We've got an order for one Mars orbiter. The buyer is a mission integrator fitting it out for a single agency's mapping campaign, so we build one this year and there's no second craft to learn on. It works ten years in a low orbit at about 300 km, with the instruments looking straight down while it collects sunlight and talks to Earth. It needs 2,000 W at Mars on a 32 V supply, and 1,000 W through 40 minutes of shadow each orbit. We build the big camera around their 12 micron detectors: half a metre per pixel or better. Their radar needs a 10 m antenna, tip to tip, and their 25 kg spectrometer has to swing 60 degrees either way. The Earth link needs 45 dBi at 8.4 GHz.

It carries 1,100 kg of hydrazine and brakes into orbit with at least 900 N. For pointing without fuel, store 90 N m s about any axis, and 50 with any one unit dead. Dry mass stays under 1,200 kg. The launcher gives us a standard 1,194 mm clamp band (1,215 over the lip, 15 degree ramp) and 4,570 mm of usable fairing width. Expect 5 g on the craft and anything over 20 kg, 20 g on smaller units, and keep folded appendages above 20 Hz. If a support rig lets go in ground tests, powered drives must hold what they carry.

We're a sheet-metal and machine shop: no autoclave, and the lathe stops at 300 mm across. What we make ourselves should cost under 5 million euros, with bought units and instruments on top. Buy in whatever needs a specialist.

The designer's answer:

## What the orbit and the rocket ask

Ten years of 113-minute orbits is about 46,500 turns for everything that follows Sun or Earth. At launch the ceiling mass is 1,200 + 1,100 = 2,300 kg, so 5 g puts 113 kN into the clamp band. The folded craft must fit 4,570 mm, although the radar antenna alone is 10 m long.

## Where the big choices fall

| Choice | Taken | Rejected | Why it loses |
|---|---|---|---|
| Fuel | One 1.31 m³ tank inside a thrust cylinder | Four spheres of the same volume | Each is 855 mm across: eight domes and four outlets, with the load off the clamp band's line |
| Sunlight | Two wings, two axes each | Panels fixed to the body | With the Sun in the orbit plane they average 1/π of full light: 24 m² becomes 75 m² |
| Leads across a turning axis | Bought twist capsule, flat tapes wound like a clock spring | Round bundle through the drive | 170° over the drive's 163 mm is more than 1,000° per metre |
| Panels | Aluminium skins bonded to foam or honeycomb | Carbon skins | Needs an autoclave or outside work; the price aim decides |
| Clamp-band ring | Extrusion, rolled, welded, ground | Turned forging | 1,215 mm is four times the lathe's limit; the price aim speaks against one forging turned outside |

## A cylinder on the clamp band's own diameter

The cylinder is 1,194 mm across and 3 mm thick, so load runs straight into the launch ring. Through its row of dowel holes, 113 kN gives 113,000 / 10,700 mm² = 11 MPa. A rolled cylinder isn't truly round, so the ring is centred in a jig and 1 mm of paste is injected round it. Over 78 mm of lap that bond carries 0.4 MPa. 5 g sideways also bends the cylinder at the band; what that adds to both figures must be worked out before release.

The tank runs at 14 bar. Hoop stress in the 5 mm barrel is 1.4 × 572 / 5 = 160 MPa, against 275 for grade 2 titanium. Sixteen lugs hang it in the cylinder. Each has a 10 mm dowel, reamed with the tank in place. Taking 5 kN each, the cylinder wall sees 5,000 / (10 × 3) = 167 MPa of bearing pressure. Vanes and a sponge lead fuel to a screened trap, because nothing settles in free fall.

Six 170 N engines give 1,020 N. The dish pulls the centre of mass an estimated 80 to 125 mm off the tank's axis during the burn, so the engine ring is centred 100 mm off.

## Folding 13 metres into the fairing

Each wing is two panels, 5.35 × 2.53 m open. It folds, turns over and lies along the bus, and the dish lies over the nose. Eighteen releases hold them: eight between wings and bus, eight tying panels together, two on the dish. Cones in 60° cups take shear and don't stick. The radar antenna folds on spring-steel sleeves under four pin pullers. Wing skins are 0.2 mm on 45 mm honeycomb; core depth sets the locked wing's frequency, estimated at 25 Hz.

Two pairs of welded stays carry the folded dish. At 5 g sideways its 66 kg (estimate) push each pair with 1.6 kN, which bends each tube with about 190 N m at its upper weld. In 35 × 5 tube that is 190,000 / 3,110 = 61 MPa, and the force along the tube adds 8; beside a weld, 6061 keeps only about 105. A 30 × 2 tube would see 165 from bending alone. The stays' plates are 15 mm thick for the same reason: they see 66 MPa, and 8 mm would see 230.

## What each axis needs and gets

The six gimbal drives share one build: frameless motor, 160:1 strain wave reducer, 1,096 N m rated and 1,534 peak. At 60% efficiency the rating asks 1,096 / 160 / 0.6 = 11.4 N m of a 12 N m motor. Twelve M8 screws on a 110 mm circle carry the peak at 1,534 / (12 × 0.055) = 2.3 kN each. A dropped wing's 2,200 N m would make that 3.3 kN, so their grade and preload must be set for it.

| Axis | Needs | Has |
|---|---|---|
| Wing outer / inner, on the ground | about 1,100 N m each, axis level (estimate) | 1,096 N m rated, 1,534 peak |
| Dish outer, on the ground | about 780 N m (estimate) | 1,096 N m |
| Dish inner, axis level | about 780 N m (same weight, same lever) | 1,096 N m |
| Panel hinge, at its latch ramp | 0.5 N m | 1.9 N m from each spring |
| Reaction wheel | bearing drag, about 0.02 N m (estimate) | 0.12 N m |
| Spectrometer scan | under 8 N m if balanced within 32 mm, which its maker must confirm | 8 N m |
| Sounder azimuth, axis level | under 3 N m, from yoke and drive beside it | 8 N m |
| Sounder elevation, 6 kg | 5.3 N m even 90 mm off centre | 8 N m |
| Camera focus | under 10 N for less than 1 kg | 50 N |

The spectrometer overhangs its drive by about 0.2 m: 25 × 9.81 × 5 × 0.2 = 245 N m at launch. Its drive therefore has a 100 mm crossed roller bearing.

## Four wheels inside the lathe's limit

A 264 mm steel rotor of 0.158 kg m² at 6,000 rpm stores 0.158 × 628 = 99 N m s. The lathe limits its diameter, so the rim is tall. Three wheels stand square to each other on 54.74° brackets; the fourth lies along their diagonal. If one fails, the fourth gives 99 / √3 = 57 N m s about the lost axis.

A 12.7 kg rotor and shaft at 20 g push with 2.5 kN. With preload, and the same load sideways on one bearing, the formula for a 7302 gives 0.5 × 2.5 + 0.26 × 2.65 = 1.9 kN. That is less than the sideways load alone, so 2.5 kN counts, against 6.5 static, and no launch lock is needed.

## A camera that mustn't grow

A 12 m focal length gives 0.012 / 12,000 × 300 km = 0.3 m per pixel. A 500 mm mirror keeps diffraction near the pixel: 1.22 × 0.6 µm × 24 = 18 µm. Aluminium between primary and secondary would grow 0.14 mm over 10 K and shift focus by roughly (12,000 / 712)² × 0.14 = 40 mm. Three bought carbon tubes hold that spacing; the aluminium tube carries the bench behind the primary, and is free to grow past the secondary's spider.

## The Earth link

The spun reflector's 2.94 m paraboloid at 60% efficiency gives (π × 2,940 / 35.7)² × 0.6 = 40,000, or 46 dBi. The amplifiers sit behind it, so the coax across the gimbal carries only their low-power drive and the received signals.

## Pieces, for one craft

One craft pays for no moulds or press dies, and for one extrusion die, the launch ring's; laser, brake, lathe and spinning form most parts.

| Family | Material | Process and what it asks |
|---|---|---|
| Bus and wing skins | 7075-T6 | Laser; flat outlines |
| Cylinder | 6061-T6 | Rolled, seam welded; joints allow for girth |
| Bent brackets | 5052-H32 | Laser, bent; generous radii |
| Reflector, subreflector, cap | 5052-H32 | Spun; round, even wall |
| Tank | Titanium grade 2 | Spun domes, rolled barrel, welds |
| Gimbal elbows, root arms | 7075-T6 | Sawn heavy angle, milled |
| Drive and wheel housings | 6061-T6 | Turned; seats bored together |
| Wheel rotors, shafts | 304 stainless | Turned; journals ground |
| Struts and feet | 6061-T6 | Sawn tube, laser-cut feet, welded |
| Blankets | Layered fabric | Cut, creased, taped |

Bought: thrusters, valves, helium tank, reducers, motors, capsules, bearings, cells, batteries, mirrors, radios and star trackers. Reflector, subreflector, cap and tank domes outgrow our 300 mm lathe, so a spinning shop forms them.

## Leads, assembly and access

Each lead that crosses a gimbal axis ends on either side of a capsule. The cell strings work at 48 V: in Mars's strongest sunlight an outer panel then sends 23 A through the capsules' 25 A circuits, where 32 V strings would send 34. Wing, dish and gimbal leads plug into two brackets under the gimbal deck. Pulling the two red arming plugs outside the aft deck cuts drives and valves on the ground.

Tank into cylinder comes first, then aft deck, ring, equipped shelves, mid deck and engines. The instrument deck brings the helium tank, whose line is then welded; after a leak test, gimbal and front decks close the bus. Mast and telescope follow, then gimbals and blankets by turns, radar antenna, dish and wings. Case lids unscrew in place; a wheel comes off its seat first, since its base is screwed on from below. The tank's trap screen is welded in and can't be changed.

## Check against the brief

| Target | Verdict |
|---|---|
| 2,000 W, 32 V | Not shown, even if the 2,000 W include recharging the batteries, and to be tested: about 20 m² of cells at 28% give 2,700 W even in Mars's weakest sunlight, 490 W/m². Ten years' ageing (15%), cables (5%) and regulators (5%), all estimates, leave 2,700 × 0.85 × 0.95 × 0.95 = 2,070 W. That is only 3.5% over, so firm figures must replace the estimates before release, or cells be added. Four circuits of 500 W would have nothing to spare for those losses. Recharging takes 667 Wh / 0.85 in 73 minutes of light, about 650 W (estimate), and leaves about 1,400 W for everything else: does the buyer count it within the 2,000 W? On batteries the bus falls to about 28.6 V: will that do for the buyer? |
| 1,000 W for 40 min | Met when new: 667 Wh of 2,860 Wh, 23%. The battery's maker must confirm some 46,500 such discharges |
| 0.5 m per pixel | Met by geometry, 0.3 m; sharpness to be tested |
| Looking down while collecting sunlight and talking to Earth | Not shown: wings and dish have two axes each, but their limited ranges must be worked through a whole orbit |
| 10 m radar antenna | Met: 2 × 4,980 + 40 = 10,000 mm |
| Spectrometer ±60° | Met as drawn: its joint runs from −60° to 60° |
| 45 dBi | 46 calculated; to be tested |
| 1,100 kg hydrazine | Met, tank 84% full |
| 900 N | 1,020 N on the engines' ratings; to be tested |
| 90 / 50 N m s | Met, 99 / 57 |
| Dry mass 1,200 kg | Allotment 1,031 kg; my tally is about 1,049 before harness, which leaves 151 for it. The harness must be added up before release. To be weighed |
| Clamp band | Met as drawn: 1,215 mm over the lip, 1,194 at the neck, 15° ramp |
| Fairing 4,570 mm | About 4,556 folded (estimate); to be measured. With 7 mm a side, build tolerances and sway at 5 g must be worked out first |
| 5 g and 20 g | To be tested, the dish's welded stays first |
| 20 Hz | Wings about 25 (estimate), dish and radar antenna not worked out, which must be done before release; to be tested |
| Drives hold on the ground | To be tested; the wings' axes sit right at their rating. Holding a level wing takes about 1,100 of the reducer's 1,534 N m peak, and 1,100 / 160 = 6.9 of the motor's 12 N m. A sudden drop can double both for a moment, so a wing must be weighed and the reducer's maker must confirm 2,200 N m as a single shock |
| Ten years | To be tested, capsules first |
| 5 million euros | Not costed; aluminium panels, the rolled ring and parts without press dies serve it. Our own parts must be priced before release |

Weak spots still open:
- At the ends of the centre-of-mass range, 20 and 25 mm × 1,020 N = 20 and 26 N m exceed the trim thrusters' 17. The set angle of dish and wings must cover the rest, and has yet to be worked out.
- The gimbals have no brakes or hard stops. Software must keep wings, dish and radar antenna apart. Its forbidden angles must be worked out before release, and the buyer asked whether software alone will do. On the ground, pulled arming plugs could drop a wing or the dish if its rig failed, so each swings with a second sling on a hoist of its own, kept just slack and rated for 500 kg.

The slings, and the reducer maker's answer, must be there before the first ground swing.

design.py (build123d, millimetres) builds the pieces and their assembly, and ends with product, the parts list, where each made piece names the folder of its shop programs. Its other words: bodies: what moves as one, the first standing still; joins: how the copies of a body hold; joints: a tree, each at 0 in the pose drawn; stops: copies that meet at the end of a range; couples: gears, screws, belts and cables; springs: their two ends; cables: drawn only; order: each copy with the way it comes from, and how far; show: about six seconds of the product at work; stands: false if it is held, hung or bolted down; yearly: how many are made in a year; spec: the ratings, loads, sizes and flows of such a product; drives: what moves each axis; tools: tool points with their payload; balances: it walks, flies, swims or balances. Part 1 of 7:

FILE: design.py
"""The craft's frame: x along the span, y aft along the thrust line, z away from the planet."""

import math
from collections import defaultdict
from functools import cache

from build123d import *


UP = (Align.CENTER, Align.CENTER, Align.MIN)
DOWN = (Align.CENTER, Align.CENTER, Align.MAX)
LEAD_IN = 0.5
EDGE_BREAK = 0.3  # cut edges and spun rims are deburred and brushed to this, a quarter of the sheet at most; drawn square
CLEAR = {3: 3.4, 4: 4.5, 5: 5.5, 6: 6.6, 8: 9}  # clearance holes by thread
SUNK_D = 9.2  # countersink for ISO 10642 M4
PITCH = {3: 0.5, 4: 0.7, 5: 0.8, 6: 1, 8: 1.25}


def polar(r, angle):
    return r * math.cos(math.radians(angle)), r * math.sin(math.radians(angle))


def ring(r, count, start=0):
    return [polar(r, start + k * 360 / count) for k in range(count)]


def corners(x, y):
    return [(x, y), (-x, y), (-x, -y), (x, -y)]


def mirrored(half):
    """A whole outline from its +x half."""
    return [*half, *((-x, y) for x, y in reversed(half))]


# ---- Bus
AXIS_Z = 2218  # height of the thrust line
SKIN, CORE = 1, 25
DECK = CORE + 2 * SKIN
FRONT_Y, MID_Y, AFT_Y = -150, 900, 2200  # front faces of the cross decks
NADIR_Z, NADIR_X = -680, 720  # underside and half width of the instrument deck
FLOOR_Z = NADIR_Z + DECK
TOP_Z = 200  # upper face of the gimbal deck
FRONT_HALF = [(NADIR_X, FLOOR_Z), (795, -140), (1060, 310), (250, 310)]
MID_HALF = [(NADIR_X, FLOOR_Z), (840, -140), (1205, 490), (520, 690)]
AFT_HALF = [(NADIR_X, FLOOR_Z), (1200, -30), (1385, 515), (1385, 705), (1057, 945)]
TOP_HALF = [(940, FRONT_Y + DECK), (1000, -20), (1000, 210), (930, MID_Y), (660, MID_Y), (520, 330)]
CYLINDER_R, CYLINDER_T = 597, 3
CYLINDER_Y0, CYLINDER_Y1 = MID_Y - 40, AFT_Y + 105
BOND = 0.1  # bond line
INSERT_HOLE, INSERT_D, INSERT_FLANGE = 10.2, 10.1, 2  # a screw clamps through its insert, and not through the core
INSERT_PROFILE = [
    (CLEAR[5] / 2, -DECK), (INSERT_D / 2, -DECK, LEAD_IN), (INSERT_D / 2, 0), (11, 0), (11, INSERT_FLANGE, LEAD_IN), (CLEAR[5] / 2, INSERT_FLANGE)]
SEAM = 0.4  # root gap of a rolled seam
BAND_R, BAND_NECK, BAND_LIP, BAND_RAMP = 607.5, 597, 4, 15  # the 1194 clamp band: its shoes reach over the lip and down its ramp to the neck
RING_WALL, RING_FLANGE, RING_LEDGE, RING_END = 6, 40, 30, AFT_Y + 165
PASTE, DECK_PLAY, RING_SPLIT = 1, 2, 4  # room for the rolled cylinder's girth: in the launch ring, in the decks, and in degrees of a split ring
SHELF_OUTLINE = [(CYLINDER_R + BOND, MID_Y + DECK), (890, MID_Y + DECK), (1190, AFT_Y), (CYLINDER_R + BOND, AFT_Y)]
WEB_OUTLINE = [(CYLINDER_R + BOND, MID_Y + DECK), (680, MID_Y + DECK), (925, AFT_Y), (CYLINDER_R + BOND, AFT_Y)]
CLEAT_LEG, CLEAT_T, CLEAT_L = 40, 3, 150
STRUT_D, MAST_D, STRUT_T = 40, 60, 3
FOOT_D, FOOT_T, FOOT_HOLES = 110, 8, ring(43, 3, 90)
MAST_FOOT_D, MAST_HOLES = 130, ring(53, 4, 45)
LOWER_STRUT = (720, 60), (700, -470)  # x, z on the front deck and on the mid deck
MAST_FRONT = (170, 0), 125  # x, y on the gimbal deck, and x under the mast head
MAST_REAR = (430, 590), 100  # x, z on the mid deck, and x behind the mast head
HEAD_X, HEAD_Y, HEAD_DROP = 160, 115, 80
HARNESS_HOLE, LEAD_WAY, SENSOR_WAY, TRUNK, LANE = 60, 24, 9, (905, 60), 7  # x, z of the harness along each shelf
BUSHES = {HARNESS_HOLE: "Harness bush", LEAD_WAY: "Lead bush", SENSOR_WAY: "Sensor lead bush"}
DROP_Y, RISER_X, FIRING_DROP, LOW_WAY = 1690, 790, 545, (540, -470)  # where it passes the shelves, the gimbal deck and the mid deck
LINE_Y, LINE_ANGLES = 2140, (30, 150, 200, 340)  # where lines and leads leave the thrust cylinder, each through a grommet
GROMMET_D, GROMMET_BORE, GROMMET_LIP, GROMMET_GROOVE = 28, 20, 1.5, 3.2
PATCH_AT, PATCH_T, PATCH_W, PATCH_H, PATCH_FOOT = (830, 450), 4, 184, 84, 50  # x, y under the gimbal deck where wings, dish and gimbals plug in
PATCH_HOLES = [(22 * k - 77, 40) for k in range(8)] + [(22 * k - 66, 64) for k in range(7)]
LEAD_SOCKET_D, LEAD_SOCKET_PITCH, LEAD_SOCKET_IN, LEAD_SOCKET_OUT, LEAD_PLUG_D, LEAD_PLUG_OUT = 12, 1, 6, 12, 14, 34

# ---- Launch locks: notched bolts draw the folded wings and the dish onto cones, and are broken on command
WING_STOW, DISH_STOW = 84.5, 147  # of the outer axes, once the inner axes have turned wings and dish over
RELEASE_D, RELEASE_L, RELEASE_FLANGE, RELEASE_NOSE, RELEASE_BOLT, ANCHOR_TAP = 19, 50, 4, 7, 6, 22
CONE_D, CONE_H, CONE_ANGLE = 14, 4, 60  # a cone in a cup takes the shear, and is too steep to stick
CUP_DEPTH = CONE_D / 2 / math.tan(math.radians(CONE_ANGLE / 2))
CONE_TIP = CONE_D / 2 * (1 - CONE_H / CUP_DEPTH)
LOCK_T, LOCK_W, LOCK_SLOT, LOCK_EDGE, LOCK_WINDOW = 20, 64, 80, 12, 32
LOCK_ARMS = {"Mid lock arm": ((290, 350), 50), "Aft lock arm": ((135, 250), 0)}  # from the tip to each row of screws, and the crank
LOCK_ROWS = {"Mid lock arm": (MID_Y - LOCK_T / 2, (-200, 290)), "Aft lock arm": (AFT_Y + DECK + LOCK_T / 2, (-400, 480))}  # y, and places across the wing
DISH_LOCK, STAY_D, STAY_T, STAY_Z, STAY_SPREAD, STAY_TOP = 380, 35, 5, 140, 170, 50  # a pair of stays reaches from the front deck to each side of the dish
STAY_FOOT, STAY_HEAD, STAY_PLATE_T, STAY_HOLES, STAY_WAY = (110, 50), (150, 50), 15, corners(42, 14), 120  # sized on the strength left beside the welds

# ---- Blankets
BLANKET_T, VENT = 1, 18
TAPE = 30  # flaps that are taped down
COLLAR_X, COLLAR_Y, PLEAT_CREASE = 178, 132, 6
COLLAR_PLEATS = [(120, 45), (60, -5), (20, 50)]  # x and forward stand of the mast blanket's folds
FACE_STAND, FACE_X, FACE_Z = 45, 280, 190  # the front blanket rises to the telescope

# ---- Gimbal actuator: z is the output's way, 0 the reducer's seat
REDUCER_OD, REDUCER_FLANGE, REDUCER_BODY, REDUCER_DEPTH = 214, 18, 170, 48
REDUCER_OUT_D, REDUCER_OUT_Z, REDUCER_IN_D, REDUCER_IN_Z, REDUCER_SHAFT, REDUCER_BORE = 146, 35, 80, -57, 70, 60
RATIO, GIMBAL_RATED, GIMBAL_PEAK = 160, 1096, 1534  # the reducer's limits in N m; through 60% efficiency they take 11.4 and 16 N m of the motor
FLANGE_HOLES, OUTPUT_HOLES, INPUT_HOLES, REAR_HOLES = ring(97.5, 12), ring(55, 12), ring(35, 6), ring(97.5, 8, 22.5)
OUTPUT_TAP, INPUT_TAP = 12, 4.5
SPIGOT_D, SPIGOT_L, SPIGOT_HOLES = 84, 2.5, ring(65, 3, 15)  # the output flange is centred in the reducer, and has screws of its own
MOTOR = dict(od=150, stack=35, ends=7.5, gap_d=116, rim=3, bore=98, slots=36)
STATOR_Z, LEDGE_Z, REAR_Z, FACE_OUT = -94, -104, -119, 44
ENCODER_D, ENCODER_W, READER_L, READER_W, READER_HOLES = 115, 10, 23, 35, [(76.5, -12), (76.5, 12)]
READER_GAP = 0.5
HEATER_R, HEATER_W, HEATER_ARC = 79, 9, 280
PILOT_D, TUBE_D, TUBE_BORE = 50, 40, 35
TUBE_END, TUBE_SLOT_W, TUBE_SLOT_L = REAR_Z - 7, 8, 10  # the slot across the tube's end turns the twist capsule's shaft
CABLE_HOLE, LEAD_HOLE, LEAD_AT = 36, 20, (-65, 0)  # a lead's plug passes them
STATOR_SEAT, MAGNET_SEAT = MOTOR["od"] / 2 + 0.03, MOTOR["bore"] / 2 - 0.02  # both bonded
HOUSING_PROFILE = [
    (REDUCER_BODY / 2, 0, LEAD_IN), (REDUCER_OD / 2, 0, 1), (REDUCER_OD / 2, REAR_Z, 1), (REDUCER_BODY / 2, REAR_Z, LEAD_IN),
    (REDUCER_BODY / 2, LEDGE_Z), (73, LEDGE_Z), (73, STATOR_Z), (STATOR_SEAT, STATOR_Z),
    (STATOR_SEAT, -REDUCER_DEPTH - 2, LEAD_IN), (REDUCER_BODY / 2, -REDUCER_DEPTH - 2)]
HUB_WEB = 4
HUB_PROFILE = [
    (REDUCER_IN_D / 2 + 0.01, REDUCER_IN_Z + 4, LEAD_IN), (51, REDUCER_IN_Z + 4, LEAD_IN), (51, REDUCER_IN_Z), (MAGNET_SEAT, REDUCER_IN_Z),
    (MAGNET_SEAT, STATOR_Z - 2, LEAD_IN), (45, STATOR_Z - 2), (45, REDUCER_IN_Z - HUB_WEB), (REDUCER_BORE / 2, REDUCER_IN_Z - HUB_WEB),
    (REDUCER_BORE / 2, REDUCER_IN_Z), (REDUCER_IN_D / 2 + 0.01, REDUCER_IN_Z)]
OUTPUT_PROFILE = [
    (38, REDUCER_OUT_Z - SPIGOT_L), (SPIGOT_D / 2 - 0.02, REDUCER_OUT_Z - SPIGOT_L, LEAD_IN), (SPIGOT_D / 2 - 0.02, REDUCER_OUT_Z),
    (REDUCER_OUT_D / 2, REDUCER_OUT_Z, LEAD_IN), (REDUCER_OUT_D / 2, FACE_OUT, LEAD_IN), (PILOT_D / 2 - 0.02, FACE_OUT),
    (PILOT_D / 2 - 0.02, FACE_OUT + 6, LEAD_IN), (TUBE_D / 2, FACE_OUT + 6), (TUBE_D / 2, REDUCER_OUT_Z + 2, LEAD_IN), (38, REDUCER_OUT_Z + 2)]
TUBE_PROFILE = [
    (TUBE_BORE / 2, FACE_OUT + 6), (TUBE_D / 2 + 0.03, FACE_OUT + 6, LEAD_IN), (TUBE_D / 2 + 0.03, REDUCER_OUT_Z + 2), (22, REDUCER_OUT_Z + 2),
    (22, LEDGE_Z), (TUBE_D / 2 - 0.02, LEDGE_Z), (TUBE_D / 2 - 0.02, TUBE_END, LEAD_IN), (TUBE_BORE / 2, TUBE_END)]

# ---- Gimbal: x along the inner axis, y along the outer, 0 where they cross
BRACKET_T = 16
ELBOW_REACH, ARM_Y = 173, 88  # to the inner and the outer output face
ELBOW_WAY = -129  # the cables' hole between the two axes
SEAT_Y = ARM_Y - FACE_OUT + REAR_Z
ARM_RISE, PAD_X, PAD_Y = 82, 115, 210
PAD_HOLES = [(x, y) for x in (-85, 0, 85) for y in (140, 185)]
MOUNT_X, MOUNT_Y, MOUNT_RISE = 1088, 95, 127  # centre of the wing mount's seat
MOUNT_W, MOUNT_R, MOUNT_BACK, MOUNT_OVER = 230, 24, 410, 112
MOUNT_HOLES = [(x, y) for x in (-390, -260, -130) for y in (-85, 85)]
WING_CANT, WING_ROLL, WING_SWEEP = 16.5, 17.5, 4
DISH_GIMBAL_Y, HEAD_Z, DISH_TILT = -660, 1263, 15

# ---- Twist capsule: behind each actuator's seat, in that actuator's frame. Its flat tapes wind like a clock spring, so that no cable twists
CAPSULE_TRAVEL = 225  # each way from where the shaft's dogs lie along x
CAPSULE_Z, CAPSULE_D, CAPSULE_L, CAPSULE_EAR, CAPSULE_EAR_T, CAPSULE_HOLES = REAR_Z - BRACKET_T, 80, 60, 16, 5, ring(52, 3, 90)
CAPSULE_PILOT_D, CAPSULE_PILOT_L = PILOT_D - 0.4, 4
QUILL_D, QUILL_Z, QUILL_GAP = 32, CAPSULE_Z - CAPSULE_L + 5, 0.3  # the shaft runs in the capsule's own bearings, and passes clear through the sensor tube
QUILL_COLLAR_D, QUILL_COLLAR_L = 40, 8  # these bearings hold it both ways
DOG_SPAN, DOG_W, DOG_L = 44, TUBE_SLOT_W - 0.2, TUBE_SLOT_L - 2
INLET_TURN, INLET_BACK = 150, 17  # the case's plug lies beside the motor's leads, and inside the slot of a wing's root
ROTARY_D, ROTARY_L, ROTARY_CHANNELS, SMA_D = 60, 100, 4, 6.35  # on the dish's axes a coaxial rotary joint follows the tapes, on the same shaft
ANGLED_Z, ANGLED_OUT = 34, 24  # where the cables leave the plug on the shaft's end

# ---- Wing: x along it from the outer axis, y across, z out of the cells
WING_SKIN, WING_CORE = 0.2, 45
PANEL = WING_CORE + 2 * WING_SKIN
ROOT_U, HINGE_U, TIP_U, WING_LOW, WING_HIGH, HINGE_GAP = -150, 2520, 5200, -1210, 1320, 20
TAPER_U, ROOT_LOW, ROOT_HIGH = 870, -150, 230
SLOT_U, SLOT_R, COLLAR_W, COLLAR_T = 25, 120, 12, 4
NOTCH_U, NOTCH_V = 4925, 185
CLIP_U, CLIP_V = 130, 85  # clipped corners at the hinge
INNER_OUTLINE = [
    (ROOT_U, ROOT_LOW), (TAPER_U, WING_LOW), (HINGE_U - HINGE_GAP, WING_LOW), (HINGE_U - HINGE_GAP, WING_HIGH - CLIP_V),
    (HINGE_U - HINGE_GAP - CLIP_U, WING_HIGH), (TAPER_U, WING_HIGH), (ROOT_U, ROOT_HIGH)]
OUTER_OUTLINE = [
    (HINGE_U + HINGE_GAP, WING_LOW), (TIP_U, WING_LOW), (TIP_U, -NOTCH_V), (NOTCH_U, -NOTCH_V), (NOTCH_U, NOTCH_V), (TIP_U, NOTCH_V),
    (TIP_U, WING_HIGH), (HINGE_U + HINGE_GAP + CLIP_U, WING_HIGH), (HINGE_U + HINGE_GAP, WING_HIGH - CLIP_V)]
DOUBLER_T, DOUBLER_U = 1.5, 160
SLEEVE_HOLE, SLEEVE_D, SLEEVE_T = 12.2, 12, 2.5  # keeps each screw from crushing the core
CELL_T, CELL_L, STRING_W, STRING_GAP, BAND_GAP, BLOCK_GAP, CELL_MARGIN = 0.5, 40, 70, 3, 28, 14, 14
INNER_BLOCKS = [  # from, to, and where the bands part
    (165, 765, (-475, 290, 1035)), (765, 1755, (-475, 290, 1035)), (1755, 1895, (-365, 390, 1260)), (1895, 2405, (-475, 290, 1035)),
    (2405, 2500, (300,))]
OUTER_BLOCKS = [
    (2550, 2630, ()), (2645, 3150, (-460, 335, 1115)), (3150, 3240, (-350, 410, 1115)), (3240, 3640, (-460, 335, 1115)), (3640, 4255, (-460, 310, 1075)),
    (4255, 4400, (-350, 420)), (4400, 4970, (-460, 310, 1075)), (4970, 5080, (-410, 690, 1110)), (5080, 5195, (-380, 720, 1110))]
HOLD_DOWNS = [(700, 855), (700, -830), (1820, 1150), (1820, -840)]  # on the inner panel; the outer panel's fold onto them
BARE = 55  # half side of the bare square at a hold-down
TIE_SEAT_D, TIE_SEAT_T, TIE_WAY = 60, 8, 42  # a release on each hold-down ties the folded panels together
LOCK_PROUD, POST_COLLAR_D, POST_COLLAR_T, LOCK_BARE = 6, 40, 1.5, (34, 22)
LOCK_RISE, STOW_LEAN = PANEL + LOCK_PROUD + RELEASE_NOSE, math.radians(90 - WING_SWEEP - WING_STOW)
LOCK_U = {name: (y - MOUNT_Y - (ARM_RISE + DOUBLER_T + LOCK_RISE) * math.sin(STOW_LEAN)) / math.cos(STOW_LEAN) for name, (y, _) in LOCK_ROWS.items()}
WING_LOCKS = [(LOCK_U[name], v) for name, (_, row) in LOCK_ROWS.items() for v in row]  # where the bus holds the inner panel
INNER_BARE = [(330, 525, 35, 20), (470, 525, 35, 20), (535, 405, 35, 22)]
OUTER_BARE = [(3760, 1200, 35, 22), (3940, 1260, 35, 18), (4240, 1240, 35, 18), (4700, 1240, 35, 20), (3350, 1250, 35, 25), (5130, 1250, 80, 75)]
INNER_SHORT = [(-1195, -1060), (-945, -895), (-690, -650), (-440, -110), (40, 675), (1030, 1205)]  # the short strings beside the hinge line, from and to
OUTER_SHORT = [(-1090, -1050), (-950, -910), (-715, -675), (-450, -75), (25, 65), (250, 315), (1010, 1200)]
WING_SENSORS, SENSOR_PAIR = (5130, 1260), [(-21.6, 0), (21.6, 0)]
HINGE_V, HINGE_DROP = (-1000, -25, 950), 20  # the axis lies behind the panels
DAMPER_V, DAMPER_W, DAMPER_R, DAMPER_SPLIT, DAMPER_SHAFT, DAMPER_PLAY = -500, 90, 17, 20, 10, 2
LEAF_L, LEAF_W, LEAF_T, LEAF_RISE, KNUCKLE, KNUCKLE_X, KNUCKLE_Z = 95, 180, 8, 25, 18, 14, -11
KNUCKLE_PLAY = 1.6  # each way along the pin, so that the sunlit panel can grow past the shaded one
THRUST_WASHER_D, THRUST_WASHER_T = 20, 1.5  # ISO 6525
LEAF_HOLES, HINGE_PLATE_W, HINGE_PLATE_T = [(-75, -30), (-75, 30)], 80, 2
PIN_D, LATCH_Z, LATCH_D, LATCH_PITCH, LATCH_THREAD, LATCH_PIN, LATCH_TRAVEL = 10, 31, 16, 1.5, 26, 8, 8
LATCH_REACH, LATCH_PLAY, RAMP_X = 5.5, 0.5, 5  # the plunger is set to stand 5.5 out of its knuckle; the other leaf's ramp of 34 degrees pushes it back, and it drops in at the stop
SPRING_WIRE, SPRING_TURNS, SPRING_PITCH, SPRING_LEG, SPRING_FREE = 3.2, 27, 3.5, 50, 175  # 3.5 N m folded, 1.9 on the ramp, which takes 0.5 on its dry film
SPRING_R = HINGE_DROP - LEAF_T - SPRING_WIRE / 2
ARBOR_D, ARBOR_L = 16, 103
GUARD_V, GUARD_W, GUARD_H, GUARD_T = (240, 800), 35, 20, 1.5  # the black strip in the hinge gap shades the cables that twist behind it
PIN_R, PIN_GROOVE = PIN_D / 2 - 0.04, LEAF_W / 2 + KNUCKLE_PLAY + 0.1  # with room for the dry film
PIN_PROFILE = [
    (0, -LEAF_W / 2 - 3), (8, -LEAF_W / 2 - 3, LEAD_IN), (8, -LEAF_W / 2), (PIN_R, -LEAF_W / 2), (PIN_R, PIN_GROOVE),
    (4, PIN_GROOVE), (4, PIN_GROOVE + 1.05), (PIN_R, PIN_GROOVE + 1.05), (PIN_R, PIN_GROOVE + 3.9, LEAD_IN), (0, PIN_GROOVE + 3.9)]
ARBOR_PROFILE = [(5.1, -ARBOR_L / 2), (ARBOR_D / 2, -ARBOR_L / 2, LEAD_IN), (ARBOR_D / 2, ARBOR_L / 2, LEAD_IN), (5.1, ARBOR_L / 2)]
POST_HOLE, POST_FLANGE, POST_BORE = 20, 25, 7
POST_R = POST_HOLE / 2 - BOND
POST_FOOT_PROFILE = [(CONE_D / 2, -HINGE_DROP), (11, -HINGE_DROP), (POST_FLANGE, -3), (POST_FLANGE, 0), (POST_R, 0)]
HOLD_DOWN_PROFILE = [(POST_BORE / 2, -HINGE_DROP - CONE_H), (CONE_TIP, -HINGE_DROP - CONE_H), *POST_FOOT_PROFILE, (POST_R, PANEL, LEAD_IN), (POST_BORE / 2, PANEL)]
ANCHOR_PROFILE = [(0, CUP_DEPTH - HINGE_DROP), *POST_FOOT_PROFILE, (POST_R, PANEL + 1, LEAD_IN), (0, PANEL + 1)]
LOCK_POST_PROFILE = [
    (0, -3), (POST_FLANGE, -3, LEAD_IN), (POST_FLANGE, 0), (POST_R, 0), (POST_R, PANEL + LOCK_PROUD, LEAD_IN), (CONE_D / 2, PANEL + LOCK_PROUD),
    (0, PANEL + LOCK_PROUD - CUP_DEPTH)]

# ---- Dish: z along the beam, 0 at the reflector's vertex
DISH_R, DISH_RIM, DISH_DEPTH, DISH_T = 1500, 30, 547, 0.8
FOCAL = (DISH_R - DISH_RIM) ** 2 / (4 * DISH_DEPTH)
DISH_UP = 1200  # from the outer axis to the dish's centre
DRUM_R, DRUM_T, DRUM_Z, AMP_DECK_T = 400, 1.5, -145, 5
WINDOW_ANGLE, WINDOW_H = 19, 125  # a window of the drum lets a hand reach each amplifier's plugs
DRUM_RING_LEG, DRUM_RING_T, DRUM_HOLES, AMP_DECK_R = 25, 3, ring(DRUM_R + 15, 24, 7.5), DRUM_R + 30
RIBS, RIB_T, RIB_END, RIB_TIP = 8, 1.5, 1440, 40
RIB_HOLES = [(530, 120), (700, 110), (870, 100), (1040, 80), (1200, 50)]  # radius and size
RIB_CLEAT_LEG, RIB_CLEAT_T, RIB_CLEAT_L = 20, 1.5, 60
RIB_CLEAT_Z, RIB_CLEAT_R = (60, 140), (460, 615, 785, 955, 1125, 1400)  # up the drum, and out along the reflector
BOOM, BOOM_T, BOOM_OVER, CLAMP_W, CLAMP_T = 100, 3, 415, 84, 6
BOOM_V = (PAD_HOLES[0][1] + PAD_HOLES[1][1]) / 2
BOOM_HOLES = [(DISH_UP + u, BOOM_V + v) for u in (-340, 0, 340) for v in (-28, 28)]
CROSS_W, CROSS_HOLES, DRIVER_HOLE = 50, (DISH_LOCK - 35, DISH_LOCK + 35), 14  # two cross arms on the boom carry the drum's sides
CROSS_ARMS = {"Long cross arm": (-AMP_DECK_R, BOOM_V - BOOM / 2), "Short cross arm": (BOOM_V + BOOM / 2, AMP_DECK_R)}
FEED_D, FEED_BORE, FEED_Z = 32, 26, 270  # round guide for 7.1 to 8.5 GHz
KA_FEED_D, KA_FEED_BORE, FEED_SPACER_T = 8, 7, 5  # round guide for 32 GHz, along the middle of the other
PHASE_Z = FEED_Z + 100  # the horn's phase centre
HORN_PROFILE = [
    (FEED_D / 2 + BOND, -20, LEAD_IN), (22, -20, LEAD_IN), (22, 10), (62, 110), (62, 120, LEAD_IN), (59, 120), (FEED_BORE / 2, 10), (FEED_BORE / 2, 0),
    (FEED_D / 2 + BOND, 0)]
SUB_R, SUB_RIM, SUB_T, CAP_H = 210, 30, 1, 130  # the subreflector, a hyperboloid with one focus at the reflector's and one at the horn
SUB_EDGE = FOCAL - SUB_R * (FOCAL - DISH_DEPTH) / (DISH_R - DISH_RIM)  # on the ray to the reflector's edge
SUB_A, SUB_C = (math.hypot(SUB_R, SUB_EDGE - PHASE_Z) - math.hypot(SUB_R, FOCAL - SUB_EDGE)) / 2, (FOCAL - PHASE_Z) / 2
SUB_Z, SUB_DEPTH = SUB_EDGE + SUB_T, SUB_EDGE - (PHASE_Z + SUB_C + SUB_A)
ROD_D, ROD_TAP, ROD_ANGLES = 14, 12, (108, 228, 348)  # six rods stand in three triangles under the subreflector
ROD_FEET, ROD_TOPS = ([polar(r, angle + side * apart) for angle in ROD_ANGLES for side in (1, -1)] for r, apart in ((375, 57), (225, 5)))
DIPLEXER, AMP_R, AMP_ANGLES, GUIDE_W, GUIDE_H, GUIDE_T = 100, 250, (0, 90, 270), 32, 16, 1.6  # X-band guide, 28.8 x 12.8 inside
KA_GUIDE_W, KA_GUIDE_H, KA_GUIDE_T = 9.14, 5.58, 1.01  # WR-28, 7.12 x 3.56 inside
GUIDE_Z, GUIDE_SEAT = 45, 5
GUIDE_PLAY = 0.4  # of an X-band port: the drawn guide and the port stray by 0.3 together
COUPLER_AT, COUPLER_IN, COUPLER_OUT, COAX_H = (-270, 0), [(-12, -12), (-12, 12)], [(12, 0), (12, 18), (12, -18)], 8
COAX_WAY = (-270, 130)
SHIELD_T, SHIELD_R, SHIELD_HOLE, SHIELD_APEX, SHIELD_CREASE = 0.3, 1476, 206, 457, 20
SHIELD_SEAM = 0.02  # degrees that each half stops short of the other
SHIELD_UPPER = [  # each fold's angle, and how far it stands up at the rim
    (-6, 0), (3, 0), (8, 60), (13, 0), (27, 0), (32, 35), (37, 0), (52, 0), (67, 0), (82, 0), (97, 0), (112, 0), (125, 0), (130, 30), (135, 0),
    (146, 0), (152, 70), (158, 0), (166, 0)]
SHIELD_LOWER = [
    (166, 0), (175, 0), (180, 55), (185, 0), (197, 0), (208, 0), (213, 35), (218, 0), (233, 0), (248, 0), (263, 0), (268, 30), (273, 0), (288, 0),
    (302, 0), (312, 0), (317, 30), (322, 0), (336, 0), (342, 55), (348, 0), (354, 0)]
LGA_ANGLE, LGA_R, LGA_APART, LGA_T = 150, 1585, 55, 6
GUSSET_T, GUSSET_R = 3, (1300, 1650)  # from a rib to the horns' bracket
LGA_HOLES, LGA_FIX = ring(22, 3), [(DISH_R - 12, 25), (DISH_R - 12, 75)]
LGA_BODY, LGA_THROAT, LGA_FLOOR, LGA_WAY = 32, 16, 2, 1515
LGA_PROFILE = [
    (0, 0), (LGA_BODY, 0, LEAD_IN), (LGA_BODY, 20), (58, 70), (58, 90, LEAD_IN), (55, 90), (55, 72), (LGA_THROAT, 30), (LGA_THROAT, LGA_FLOOR), (0, LGA_FLOOR)]
PROBE_Z, PROBE_D, PROBE_PIN, PROBE_OUT = LGA_FLOOR + 13, 8, 9, 12  # the probe stands a quarter of a guide wave over the floor

# ---- Propulsion, all
TANK_R, TANK_T, BARREL_T, TANK_BARREL, TANK_Y, POLE_FLAT, PORT_D, TANK_BAR = 575, 4, 5, 520, 1315, 30, 30, 14  # 1.31 m3
LUG_ANGLES, LUG_W, LUG_L, LUG_BOSS, LUG_T, SHIM_T = [11.25 + 22.5 * k for k in range(16)], 70, 60, 24, 4, 1
LUG_HOLES, LUG_PLAY_D, LUG_PLATE_T = [(-18, 0), (18, 0)], 9, 3  # wide holes under a steel plate let the screws find the welded lugs
LUG_PIN_D, LUG_PIN_L = 10, 16  # once the tank hangs true, wall, shim and lug are reamed together for a dowel; each carries 5 kN of the full tank at 5 g
LUG_FACE = math.sqrt((CYLINDER_R - CYLINDER_T) ** 2 - (LUG_BOSS / 2) ** 2) - SHIM_T  # each shim is picked to fill its gap
FOIL_T, FOIL_Y, FOIL_ANGLE = 0.4, (65, 225), 80  # the tank's heaters, aft of its middle
BOSS_L, VANES, VANE_W, VANE_T = 25, 4, 70, 1
BOSS_PROFILE = [(6, -TANK_T), (PORT_D / 2 - 0.05, -TANK_T, 0.3), (PORT_D / 2 - 0.05, 0), (28, 0), (28, 4), (12, 12), (12, BOSS_L, LEAD_IN), (6, BOSS_L)]
TRAP_R, TRAP_H, SCREEN_R, SCREEN_T, SCREEN_HOLE = 60, 30, 57, 2, 18  # a screened trap over the outlet keeps helium out of it
TRAP_PROFILE = [
    (16, 0), (POLE_FLAT - 1, 0), (TRAP_R, 8), (TRAP_R, TRAP_H, LEAD_IN), (SCREEN_R + BOND, TRAP_H), (SCREEN_R + BOND, TRAP_H - SCREEN_T),
    (SCREEN_R - 2, TRAP_H - SCREEN_T), (SCREEN_R - 2, 9), (POLE_FLAT - 2, 2), (16, 2)]
SPONGE_PANELS, SPONGE_R, SPONGE_H, SPONGE_GAP = 16, (6, 200), 160, 1  # a fan of plates holds about 12 l over the screen
FILL_Z, SERVICE_X, SERVICE_STUB = 18, 490, 60  # the tank is filled through its outlet boss, so the lines behind its two shut valves stay dry
SWITCH_AT, SWITCH_BORE, SWITCH_PIN, SWITCH_TRAVEL = (460, 265), 20, 6, 6  # x, z of the switches that the launcher's adapter holds open
VALVE, VALVE_L, ISOLATOR, ISOLATOR_L = 60, 50, 44, 60
PLATE_T, PLATE_R, PLATE_HOLES = 8, 590, ring(CYLINDER_R - RING_LEDGE / 2 - 3, 12, 15)
ENGINE_R, ENGINE_HOLES, ENGINE_BORE, JET_HOLES, JET_BORE = 400, ring(44, 3), 46, [(-22, 0), (22, 0)], 30
ENGINE_RISE, PIPE_ANGLE = 100, 90  # the dish draws the centre of mass 80 to 125 off the tank's axis in the main burn; the engines' ring is centred there
AFT_BLANKET_R, RELIEF_L, GAUGE_L, VENT_AT = 570, 70, 50, (1100, 150)
FUEL_D, FUEL_T, GAS_D, GAS_T, STUB_D, BRANCH_D, GAS_BEND, GAS_SEAT = 12.7, 1, 6.35, 0.9, 6.35, 6.5, 30, 8
PIPE_D, PIPE_T, PIPE_HOLE, PIPE_SEAT = 9.5, 0.9, 9.6, 3  # six main engines draw 0.45 l/s through it
STUB_SEAT = 2.2  # a stub passes the manifold's wall all round
TEE_D, TEE_APART, SERVICE_BORE = 2, 2, 24  # the attitude thrusters' lines leave the manifold in pairs
HELIUM_R, HELIUM_L, HELIUM_OVER = 180, 860, 90
POLE_T, POLE_W, POLE_H, POLE_FOOT, POLE_BORE = 6, 110, 205, 100, 38.2
POLE_HOLES = [(x, y) for x in (40, 82) for y in (-38, 38)]
JET_T, JET_SPAN, JET_W, JET_FOOT, JET_APART = 6, 120, 130, 50, 30
JET_FIX = corners(JET_SPAN + 32, 45)
JET_PLACES = [(1060, 380, 30), (790, -300, 55)]  # x, z and turn on the aft deck; optics and dipole lie 35 degrees and more off each jet
DIPOLE_L, DIPOLE_D, DIPOLE_T, DIPOLE_Z, DIPOLE_GAP = 10000, 38, 1, 825, 40
DIPOLE_ROOT, FOLDS, FOLD_GAP, FOLD_LAP = 1200, 3, 150, 50  # each half folds to and fro on top of its root, and springs straight
FOLD_T, FOLD_WINDOW, FOLD_PITCH = 0.15, 14, 39  # two windows leave two curved tapes of each sleeve
FOLD_R, DIPOLE_TUBE = DIPOLE_D / 2 + BOND + FOLD_T, ((DIPOLE_L - DIPOLE_GAP) / 2 - DIPOLE_ROOT) / FOLDS - FOLD_GAP
CRADLE_X, CRADLE_T, CRADLE_SLOT, CRADLE_HEAD, CRADLE_HOLES = (170, 1000), 16, 40, 35, [(0, 0), (48, 0), (96, 0)]
PULLER_L, PULLER_PIN, PULLER_WAY = 70, 6, (-35, -35)
PULLER_RISE = FOLDS * FOLD_PITCH + (DIPOLE_D + PULLER_PIN) / 2 + LEAD_IN  # its pin lies over the folded stack

# ---- Reaction wheel: z along the shaft, 0 under the base
WHEEL_R, WHEEL_BASE_T = 149, 6
WHEEL_FIX, BASE_HOLES, COVER_HOLES, ROTOR_HOLES = corners(130, 130), ring(141, 4), ring(143.5, 6, 30), ring(21.5, 4)
BEARING_BORE, BEARING_OD, BEARING_W, PRELOAD_GAP = 15, 42, 13, 1.5  # two 7302 face to face: each takes the launch's thrust one way, and passes the stator's bore
BEARING_CORNER, BALL_D, BALL_CIRCLE_R = 1, 7.94, (BEARING_BORE + BEARING_OD) / 4
SHAFT_SHOULDER_R, HOUSING_SHOULDER_R, PRELOAD_BORE, STOP_BORE = 11, 17, 35, 28
JOURNAL = BEARING_BORE + 0.01  # m5, ground
LOWER_BEARING_Z, UPPER_BEARING_Z, WHEEL_SPLIT, COVER_FLANGE, WHEEL_STATOR_Z, ROTOR_Z, ROTOR_WEB = 50, 136, 54, 5, 72, 123, 6
WHEEL_MOTOR = dict(od=60, stack=10, ends=4.5, gap_d=43, rim=1.8, bore=33, slots=18)
WHEEL_LEAD, WHEEL_LEAD_D, WHEEL_SOCKET_Z = (-60, 0), 18, 25  # the motor's plugs pass the hole
RIM_IN, RIM_OUT, RIM_LOW, RIM_HIGH = 103, 132, 60, ROTOR_Z + 1.5
TRIM_HOLES, TRIM_DEPTH, TRIM_L = ring(118, 4, 45), 20, 12  # in both faces of the rim; each screw's length is picked on the balancing machine
STOP_T, STOP_PLAY = 1.5, 0.1  # the stop ring is faced to leave this play, so that launch can't flatten the wave spring
STOP_PROFILE = [
    (STOP_BORE / 2, 0), (BEARING_OD / 2 - 0.1, 0), (BEARING_OD / 2 - 0.1, STOP_T), (PRELOAD_BORE / 2 - 0.2, STOP_T),
    (PRELOAD_BORE / 2 - 0.2, STOP_T + PRELOAD_GAP - STOP_PLAY), (STOP_BORE / 2, STOP_T + PRELOAD_GAP - STOP_PLAY)]
COVER_SEAT = UPPER_BEARING_Z + BEARING_W + STOP_T + PRELOAD_GAP
WHEEL_HOUSING_PROFILE = [
    (133, WHEEL_BASE_T, LEAD_IN), (WHEEL_R, WHEEL_BASE_T, LEAD_IN), (WHEEL_R, WHEEL_SPLIT, LEAD_IN), (134.97, WHEEL_SPLIT), (134.97, WHEEL_SPLIT + 3, LEAD_IN),
    (36, WHEEL_SPLIT + 3), (36, WHEEL_STATOR_Z + 12, LEAD_IN), (30.03, WHEEL_STATOR_Z + 12, LEAD_IN), (30.03, WHEEL_STATOR_Z), (28.7, WHEEL_STATOR_Z),
    (28.7, LOWER_BEARING_Z + BEARING_W + 2), (BEARING_OD / 2, LOWER_BEARING_Z + BEARING_W + 2, LEAD_IN),
    (BEARING_OD / 2, LOWER_BEARING_Z), (HOUSING_SHOULDER_R, LOWER_BEARING_Z), (HOUSING_SHOULDER_R, 47), (133, 47)]
WHEEL_COVER_PROFILE = [
    (135, WHEEL_SPLIT, LEAD_IN), (WHEEL_R, WHEEL_SPLIT, LEAD_IN), (WHEEL_R, WHEEL_SPLIT + COVER_FLANGE, LEAD_IN), (138, WHEEL_SPLIT + COVER_FLANGE),
    (138, UPPER_BEARING_Z), (40, COVER_SEAT - 2), (BEARING_OD / 2 + 8, COVER_SEAT - 2), (BEARING_OD / 2 + 8, COVER_SEAT + 8, 4), (0, COVER_SEAT + 8), (0, COVER_SEAT),
    (BEARING_OD / 2, COVER_SEAT), (BEARING_OD / 2, UPPER_BEARING_Z, LEAD_IN), (40, UPPER_BEARING_Z), (135, UPPER_BEARING_Z - 3)]
WHEEL_ROTOR_PROFILE = [  # 0.158 kg m2
    (SHAFT_SHOULDER_R, ROTOR_Z, LEAD_IN), (30, ROTOR_Z), (RIM_IN, ROTOR_Z - 2), (RIM_IN, RIM_LOW, LEAD_IN), (RIM_OUT, RIM_LOW, LEAD_IN), (RIM_OUT, RIM_HIGH, LEAD_IN),
    (RIM_IN, RIM_HIGH), (30, ROTOR_Z + ROTOR_WEB), (SHAFT_SHOULDER_R, ROTOR_Z + ROTOR_WEB)]
WHEEL_SHAFT_PROFILE = [
    (0, LOWER_BEARING_Z), (JOURNAL / 2, LOWER_BEARING_Z, LEAD_IN), (JOURNAL / 2, LOWER_BEARING_Z + BEARING_W), (SHAFT_SHOULDER_R, LOWER_BEARING_Z + BEARING_W),
    (SHAFT_SHOULDER_R, WHEEL_STATOR_Z - 2), (16.48, WHEEL_STATOR_Z - 2, LEAD_IN), (16.48, WHEEL_STATOR_Z + 12), (18.5, WHEEL_STATOR_Z + 12), (18.5, ROTOR_Z - 7),
    (27, ROTOR_Z - 7, LEAD_IN), (27, ROTOR_Z, LEAD_IN), (SHAFT_SHOULDER_R - 0.01, ROTOR_Z), (SHAFT_SHOULDER_R - 0.01, UPPER_BEARING_Z, LEAD_IN), (JOURNAL / 2, UPPER_BEARING_Z),
    (JOURNAL / 2, UPPER_BEARING_Z + BEARING_W, LEAD_IN), (0, UPPER_BEARING_Z + BEARING_W)]
WHEEL_BOARD, WHEEL_BOARD_HOLES, SPACER_L = (150, 90), corners(69, 39), 5
WEDGE_T, WEDGE_FACE, WEDGE_FOOT, WEDGE_ANGLE = 6, 380, 55, 54.74  # three wheels at this slope stand square to each other
WEDGE_RUN, WEDGE_RISE = polar(WEDGE_FACE, WEDGE_ANGLE)
WEDGE_FIX = corners(WEDGE_RUN / 2 + 38, 120)
WEDGE_PLACES = [(480, -180, 330), (-480, -180, 210), (0, -450, 90)]  # x, z on the front deck, and the way it leans

# ---- Electronics and batteries, all
CASE_W, CASE_L, CASE_H, CASE_WALL, CASE_R, CASE_POST, CASE_BOSS, LID_T = 190, 240, 50, 5, 8, 18, 6, 4
CASE_FIX, BOARD_HOLES, BOARD, BOARD_T = corners(CASE_W / 2 - 9, CASE_L / 2 - 9), [(x, y) for x in (-64, 0, 64) for y in (-86, 0, 86)], (140, 184), 1.6
CASE_X, CASE_Y = 720, (1090, 1345, 1600)
SOCKET_D, SOCKET_PITCH, SOCKET_Y, SOCKET_Z, SOCKET_OUT, PLUG_OUT = 25, 1.5, (-45, 45), 29, 16, 42
PLUG_CATCH = [(11.5, 9), (11.1, 9), (11.5, 7)]  # the push-pull latch's sprung fingers, and their groove in the socket
POWER_SOCKET_Y, (AFT, HEATERS, SUPPLY, ARMING, FORE) = (-76, -38, 0, 38, 76), range(5)  # a power unit's five sockets, from the front, by what they serve
FIRING_AT, (WING_BANK, SHUT_BANK, JET_BANK, ENGINE_BANK, FEED) = (770, 690), range(5)  # x, y on the gimbal deck, and a firing unit's five sockets
ARMING_AT, ARMING_W, ARMING_T = (790, 120), 90, 8  # x, z on the outside of the aft deck
DRIVE_ROWS, OUTPUT_ROWS = {"A": 50, "B": -2, "C": -54}, [side * (12 + 12.5 * k) for side in (1, -1) for k in range(6)[::-side]]
PLUGS = {  # where each board has its plugs
    "Wheel board": {"inlet": (-67, 24), "CMD": (-68, -18), "M motor": (66, 12), "M Hall": (4, -17)},
    "Drive board": {"inlet": (-52, 84), "CMD": (-62, 68), **{
        f"{n} {plug}": (x, y + rise) for n, y in DRIVE_ROWS.items() for plug, x, rise in (("motor", 62, 14), ("Hall", 0, -21), ("encoder", -62, -14), ("heater", -52, -14))}},
    "Power board": {"inlet": (-59, 68), "arming": (-47, 68), "CMD": (-62, 42), "DRIVES": (-59, 20), "A": (-61, -30), "B": (-32, -55),
                    **{f"OUT{k}": (62, y) for k, y in enumerate(OUTPUT_ROWS, 1)}},
    "Firing board": {"inlet": (-52, 74), "separation": (-40, 74), "CMD": (62, 30), "A": (-54, 38), "B": (-4, 38), "C": (-54, -34), "D": (-4, -34)},
    "Computer board": {"inlet": (-61, 68), "CMD": (62, 20), "RADIO": (62, -20), "SCIENCE": (62, 42), "STORE": (62, 66), "SUN": (-62, -30)},
    "Recorder board": {"inlet": (-61, 68), "RIGHT": (62, 52), "LEFT": (62, 26)}}
PLUG_H, SOCKET_IN = 9, 7
BATTERY_W, BATTERY_L, BATTERY_T, BATTERY_AT = 320, 420, 25, (830, 1950)
VESSEL_D, VESSEL_H, VESSEL_PITCH, VESSEL_SEAT, TERMINAL = 89, 240, 100, 19, 20
VESSELS = [((col - 1) * (-1) ** row * VESSEL_PITCH, (1.5 - row) * VESSEL_PITCH) for row in range(4) for col in range(3)][:11]  # in series order

BATTERY_FIX = corners(VESSEL_PITCH / 2, VESSEL_PITCH)
FUSE_AT, FUSE_HOLES, FUSE_FOOT, FUSE_H, EARTH_AT = (-VESSEL_PITCH, -1.5 * VESSEL_PITCH), [(-42, 0), (42, 0)], 6, 37, (-142, 192)
UNIT_EDGE, UNIT_TAP = 12, 13
UNITS = {  # supplied units: width, length and height
    "Transponder": (180, 165, 115), "Inertial unit": (200, 200, 170), "Relay radio": (170, 210, 120), "Telescope electronics": (170, 260, 130),
    "Radar electronics": (280, 200, 110), "X-band amplifier": (240, 110, 90), "Ka-band amplifier": (240, 110, 90), "Focal plane unit": (110, 190, 150),
    "Array regulator": (260, 220, 140), "Diplexer": (DIPLEXER, DIPLEXER, 90), "Drive coupler": (60, 90, 25)}

# ---- Instruments
SCOPE_Y, SCOPE_Z, SCOPE_R, SCOPE_L, SCOPE_T = -500, -1150, 310, 1280, 1.5
SCOPE_BORE = SCOPE_R - SCOPE_T - BOND
HOOP_Z, HOOP_W = (190, 470, 780), 30
APERTURE, BAFFLE_Z, SPIDER_Z, SPIDER_T, BENCH_Z, BENCH_T = 500, (0, 420, 660), 200, 8, 940, 12
METER_D, METER_BORE, METER_R, METER_ANGLES = 20, 16, 285, (90, 210, 330)  # carbon tubes keep the mirrors' spacing while the outer tube grows and shrinks
METER_HOLES, LAND_PLAY, LAND_W, BAFFLE_SLIT = [polar(METER_R, angle) for angle in METER_ANGLES], 2, 40, 3  # bench and spider meet the rolled tube on lands only
MIRROR_R, MIRROR_ANGLES, POST_L, COVER_POSTS, BENCH_SCREWS = 165, (0, 120, 240), 60, ring(280, 3, 30), range(0, 360, 60)
MIRROR_POSTS, COVER_POST_D = [polar(MIRROR_R, angle) for angle in MIRROR_ANGLES], 12
POST_W, POST_BLADE, POST_PAD, POST_FOOT = 24, 2.5, (40, 4), (14, 17)  # each post is a blade that gives as the bench grows
BENCH_HEATERS, BENCH_HEATER, SPIDER_HEATER = [(120, -25), (-160, -160)], (50, 100), (24, 52)
BENCH_WINDOW, BENCH_LIGHTENING = 100, [(160, 140), (150, -130), (10, -190)]
HEAT_PIPE_W, HEAT_PIPE_T, HEAT_PIPE_LAP, HEAT_PIPE_RUN = 40, 8, 120, 200  # from the focal plane unit to the radiator
STAND_W, STAND_FOOT, STAND_H, STAND_T, STAND_HOLES, STAND_Z = 80, 50, 70, 6, [(-32, -25), (-32, 25)], 48
NECK_L, NECK_FLANGE, NECK_HOLES = 18, 8, ring(14, 3)  # each small mirror stands on a necked boss, so that no aluminium strains its glass
NECK_R, NECK_PAD_R, NECK_PAD = 6, 12, 3
NECK_PROFILE = [
    (0, 0), (20, 0, LEAD_IN), (20, NECK_FLANGE, LEAD_IN), (NECK_R, NECK_FLANGE), (NECK_R, NECK_L - NECK_PAD), (NECK_PAD_R, NECK_L - NECK_PAD), (NECK_PAD_R, NECK_L), (0, NECK_L)]
PRIMARY_T, SECONDARY_T, TERTIARY_T, WEDGE_MIRROR_T, FLAT_T = 42, 14, 14, 20, 12  # on the axis
PRIMARY_HOLE, SECONDARY_R, TERTIARY, WEDGE_MIRROR, FLAT = 55, 48, (50, 110), (28, 84), (50, 110)
BEAM_Z, TERTIARY_X, FOLD_RUN, FOLD_TURN, FOCAL_RUN, CARRIAGE_X = 70, 215, 375, 50, 200, 25  # the optical axis over the bench
DETECTOR_RISE, DETECTOR_DEPTH = 54.7, GUIDE_SEAT  # the line of detectors looks 0.26 degrees off the axis, so the beam returns over the first fold
FOCUS_BACK, FOCAL_OUT = polar(CARRIAGE_X + NECK_L + FLAT_T, FOLD_TURN / 2), polar(FOCAL_RUN - DETECTOR_DEPTH + UNITS["Focal plane unit"][0] / 2, FOLD_TURN)
FOLD_AT, TERTIARY_AT = (STAND_Z - BEAM_Z - WEDGE_MIRROR_T - NECK_L, 0, 0), (TERTIARY_X + TERTIARY_T + NECK_L, 0, 180)  # x, y and turn on the bench
FOCUS_AT = TERTIARY_X - FOLD_RUN - FOCUS_BACK[0], -FOCUS_BACK[1], FOLD_TURN / 2
FOCAL_AT = TERTIARY_X - FOLD_RUN + FOCAL_OUT[0], FOCAL_OUT[1], FOLD_TURN
PUPIL_X, PUPIL_D, PUPIL_SLIT, PUPIL_T, PUPIL_W, PUPIL_FOOT, PUPIL_HOLES = 25, 18, (86, 12), 1.5, 110, 45, [(34, -35), (34, 35)]  # the stop against stray light
# A three-mirror anastigmat on one folded axis. The radii follow from the spacings and give a flat field; the three conics take out spherical aberration, coma and astigmatism
FOCAL_LENGTH, PRIMARY_F, PRIMARY_K, SECONDARY_K, TERTIARY_K = 12000, 712, -0.9935, -1.7565, -0.72
SECONDARY_Z = SPIDER_Z + SPIDER_T + NECK_L + SECONDARY_T
SECONDARY_OBJECT = PRIMARY_F - (BENCH_Z - POST_L - PRIMARY_T - SECONDARY_Z)
RELAY_RUN, TERTIARY_IMAGE = BENCH_Z + BENCH_T + BEAM_Z - SECONDARY_Z + TERTIARY_X, FOLD_RUN + FOCAL_RUN
TERTIARY_OBJECT = RELAY_RUN / (1 + FOCAL_LENGTH * SECONDARY_OBJECT / (PRIMARY_F * TERTIARY_IMAGE))
SECONDARY_CURVE, TERTIARY_CURVE = 2 / (1 / SECONDARY_OBJECT - 1 / (RELAY_RUN - TERTIARY_OBJECT)), 2 / (1 / TERTIARY_OBJECT + 1 / TERTIARY_IMAGE)
STAGE_L, STAGE_W, STAGE_H, FOCUS_TRAVEL = 110, 90, 34, 3
STAGE_FIX = corners(44, 36)
SCOPE_COVER_T, RADIATOR_X, RADIATOR_Y = 3, (-510, 330), (-250, 130)
SHADE_X, SHADE_Y, SHADE_Z, SHADE_T, SHADE_LIP = (-530, 480), (-345, -150), 1205, 3, 45
FLEXURE_H, FLEXURE_W, FLEXURE_WEB, FLEXURE_FOOT, FLEXURE_HOLES = 40, 90, 10, 14, [(-30, 0), (30, 0)]
SIDE_FLEXURE, LOW_FLEXURE_Z = (200, -100), -540
SERVO_D, SERVO_L, SERVO_FLANGE_D, SERVO_FLANGE, SERVO_BEARING = 80, 70, 120, 8.5, 50  # instrument actuator
SERVO_REAR, SERVO_OUT = ring(30, 4, 45), ring(51, 4, 45)
SCAN_D, SCAN_FLANGE_D, SCAN_BEARING = 120, 160, 100  # the overhung spectrometer tilts its actuator with 48 N m on the ground and 240 at launch
SCAN_REAR, SCAN_OUT = ring(50, 6, 30), ring(71, 6, 30)
SCANNER_Y, PEDESTAL_T, PEDESTAL_W, PEDESTAL_H, PEDESTAL_FOOT = 540, 12, 160, 270, 140
PEDESTAL_HOLES = [(x, y) for x in (60, 120) for y in (-60, 60)]
SPECTROMETER_R, SPECTROMETER_L = 170, 360
SOUNDER_AT, YOKE_T, YOKE_W, YOKE_H, YOKE_BACK, SOUNDER_R, SOUNDER_L = (400, 1550), 8, 120, 150, 160, 90, 160
RELAY_AT, RELAY_D, RELAY_BASE, RELAY_L = (-415, -10), 220, 200, 610
COLOUR_AT, COLOUR_L = (-590, -20), 280
CONTEXT_AT, CONTEXT_AHEAD, CONTEXT_UP, CONTEXT_DOWN = (440, -70), 215, 190, 360
TRACKER_AT, NAVIGATION_AT = (340, 715), (-590, 730)
TRACKER_TILT, TRACKER_W = 20, 170  # the trackers look across each other, away from the attitude thrusters
TRACKER_RUN, TRACKER_RISE = polar(210, TRACKER_TILT)
TRACKER_FIX = corners(TRACKER_RUN / 2 + 38, 60)
SMALL_FIX = corners(35, 35)

FLAT_WHEEL_Z, SCOPE_WAY_Z = -20, 151
TRANSPONDER_AT, INERTIAL_AT = (850, 380), (760, 620)  # x, z on the mid deck and on the aft deck
FLOOR_UNITS = [  # x, y and turn on the instrument deck
    ("Telescope electronics", 560, 1150, 0), ("Relay radio", -560, 1150, 180), ("Radar electronics", -560, 1480, 90),
    ("Array regulator", 560, 1950, 90), ("Array regulator", -560, 1950, 90)]
AFT_SENSORS, NADIR_SENSORS, RECORDER_AT, DIPOLE_WAY = (1100, 640), (640, 1720), (540, 1480), (-45, 890)


# ================================================================ Ways of building that many pieces share


def chamfered(profile):
    """The corners of a profile of (r, z) points; a third number is a chamfer there."""
    points = []
    for k, (r, z, *size) in enumerate(profile):
        for other in (profile[k - 1], profile[(k + 1) % len(profile)]) if size else ():
            part = size[0] / math.hypot(other[0] - r, other[1] - z)
            points.append((r + (other[0] - r) * part, z + (other[1] - z) * part))
        if not size:
            points.append((r, z))
    return points


def outline(points, plane=Plane.XY):
    """A sketch of one polygon, facing as its plane does."""
    area = sum(a[0] * b[1] - b[0] * a[1] for a, b in zip(points, [*points[1:], points[0]]))
    with BuildSketch(plane) as sketch:
        Polygon(*(points if area > 0 else points[::-1]), align=None)
    return sketch.sketch


def section(profile):
    return outline(chamfered(profile), Plane.XZ)


def holes(points, d, z, depth):
    """Holes of diameter d in the part being built, from height z upward (downward for a negative depth)."""
    with Locations(*((x, y, z) for x, y in points)):
        Cylinder(d / 2, abs(depth), align=UP if depth > 0 else DOWN, mode=Mode.SUBTRACT)


def bores(place, points, d, depth):
    """Holes from the face at place, into the part being built."""
    with Locations(*(place * Pos(x, y) for x, y in points)):
        Cylinder(d / 2, depth, align=DOWN, mode=Mode.SUBTRACT)


def strip(points, t, radius):
    """The side view, on XZ, of sheet that is bent along points of its middle plane."""
    with BuildSketch(Plane.XZ) as sketch:
        with BuildLine():
            FilletPolyline(*points, radius=radius + t / 2)
        trace(line_width=t)
    return sketch.sketch
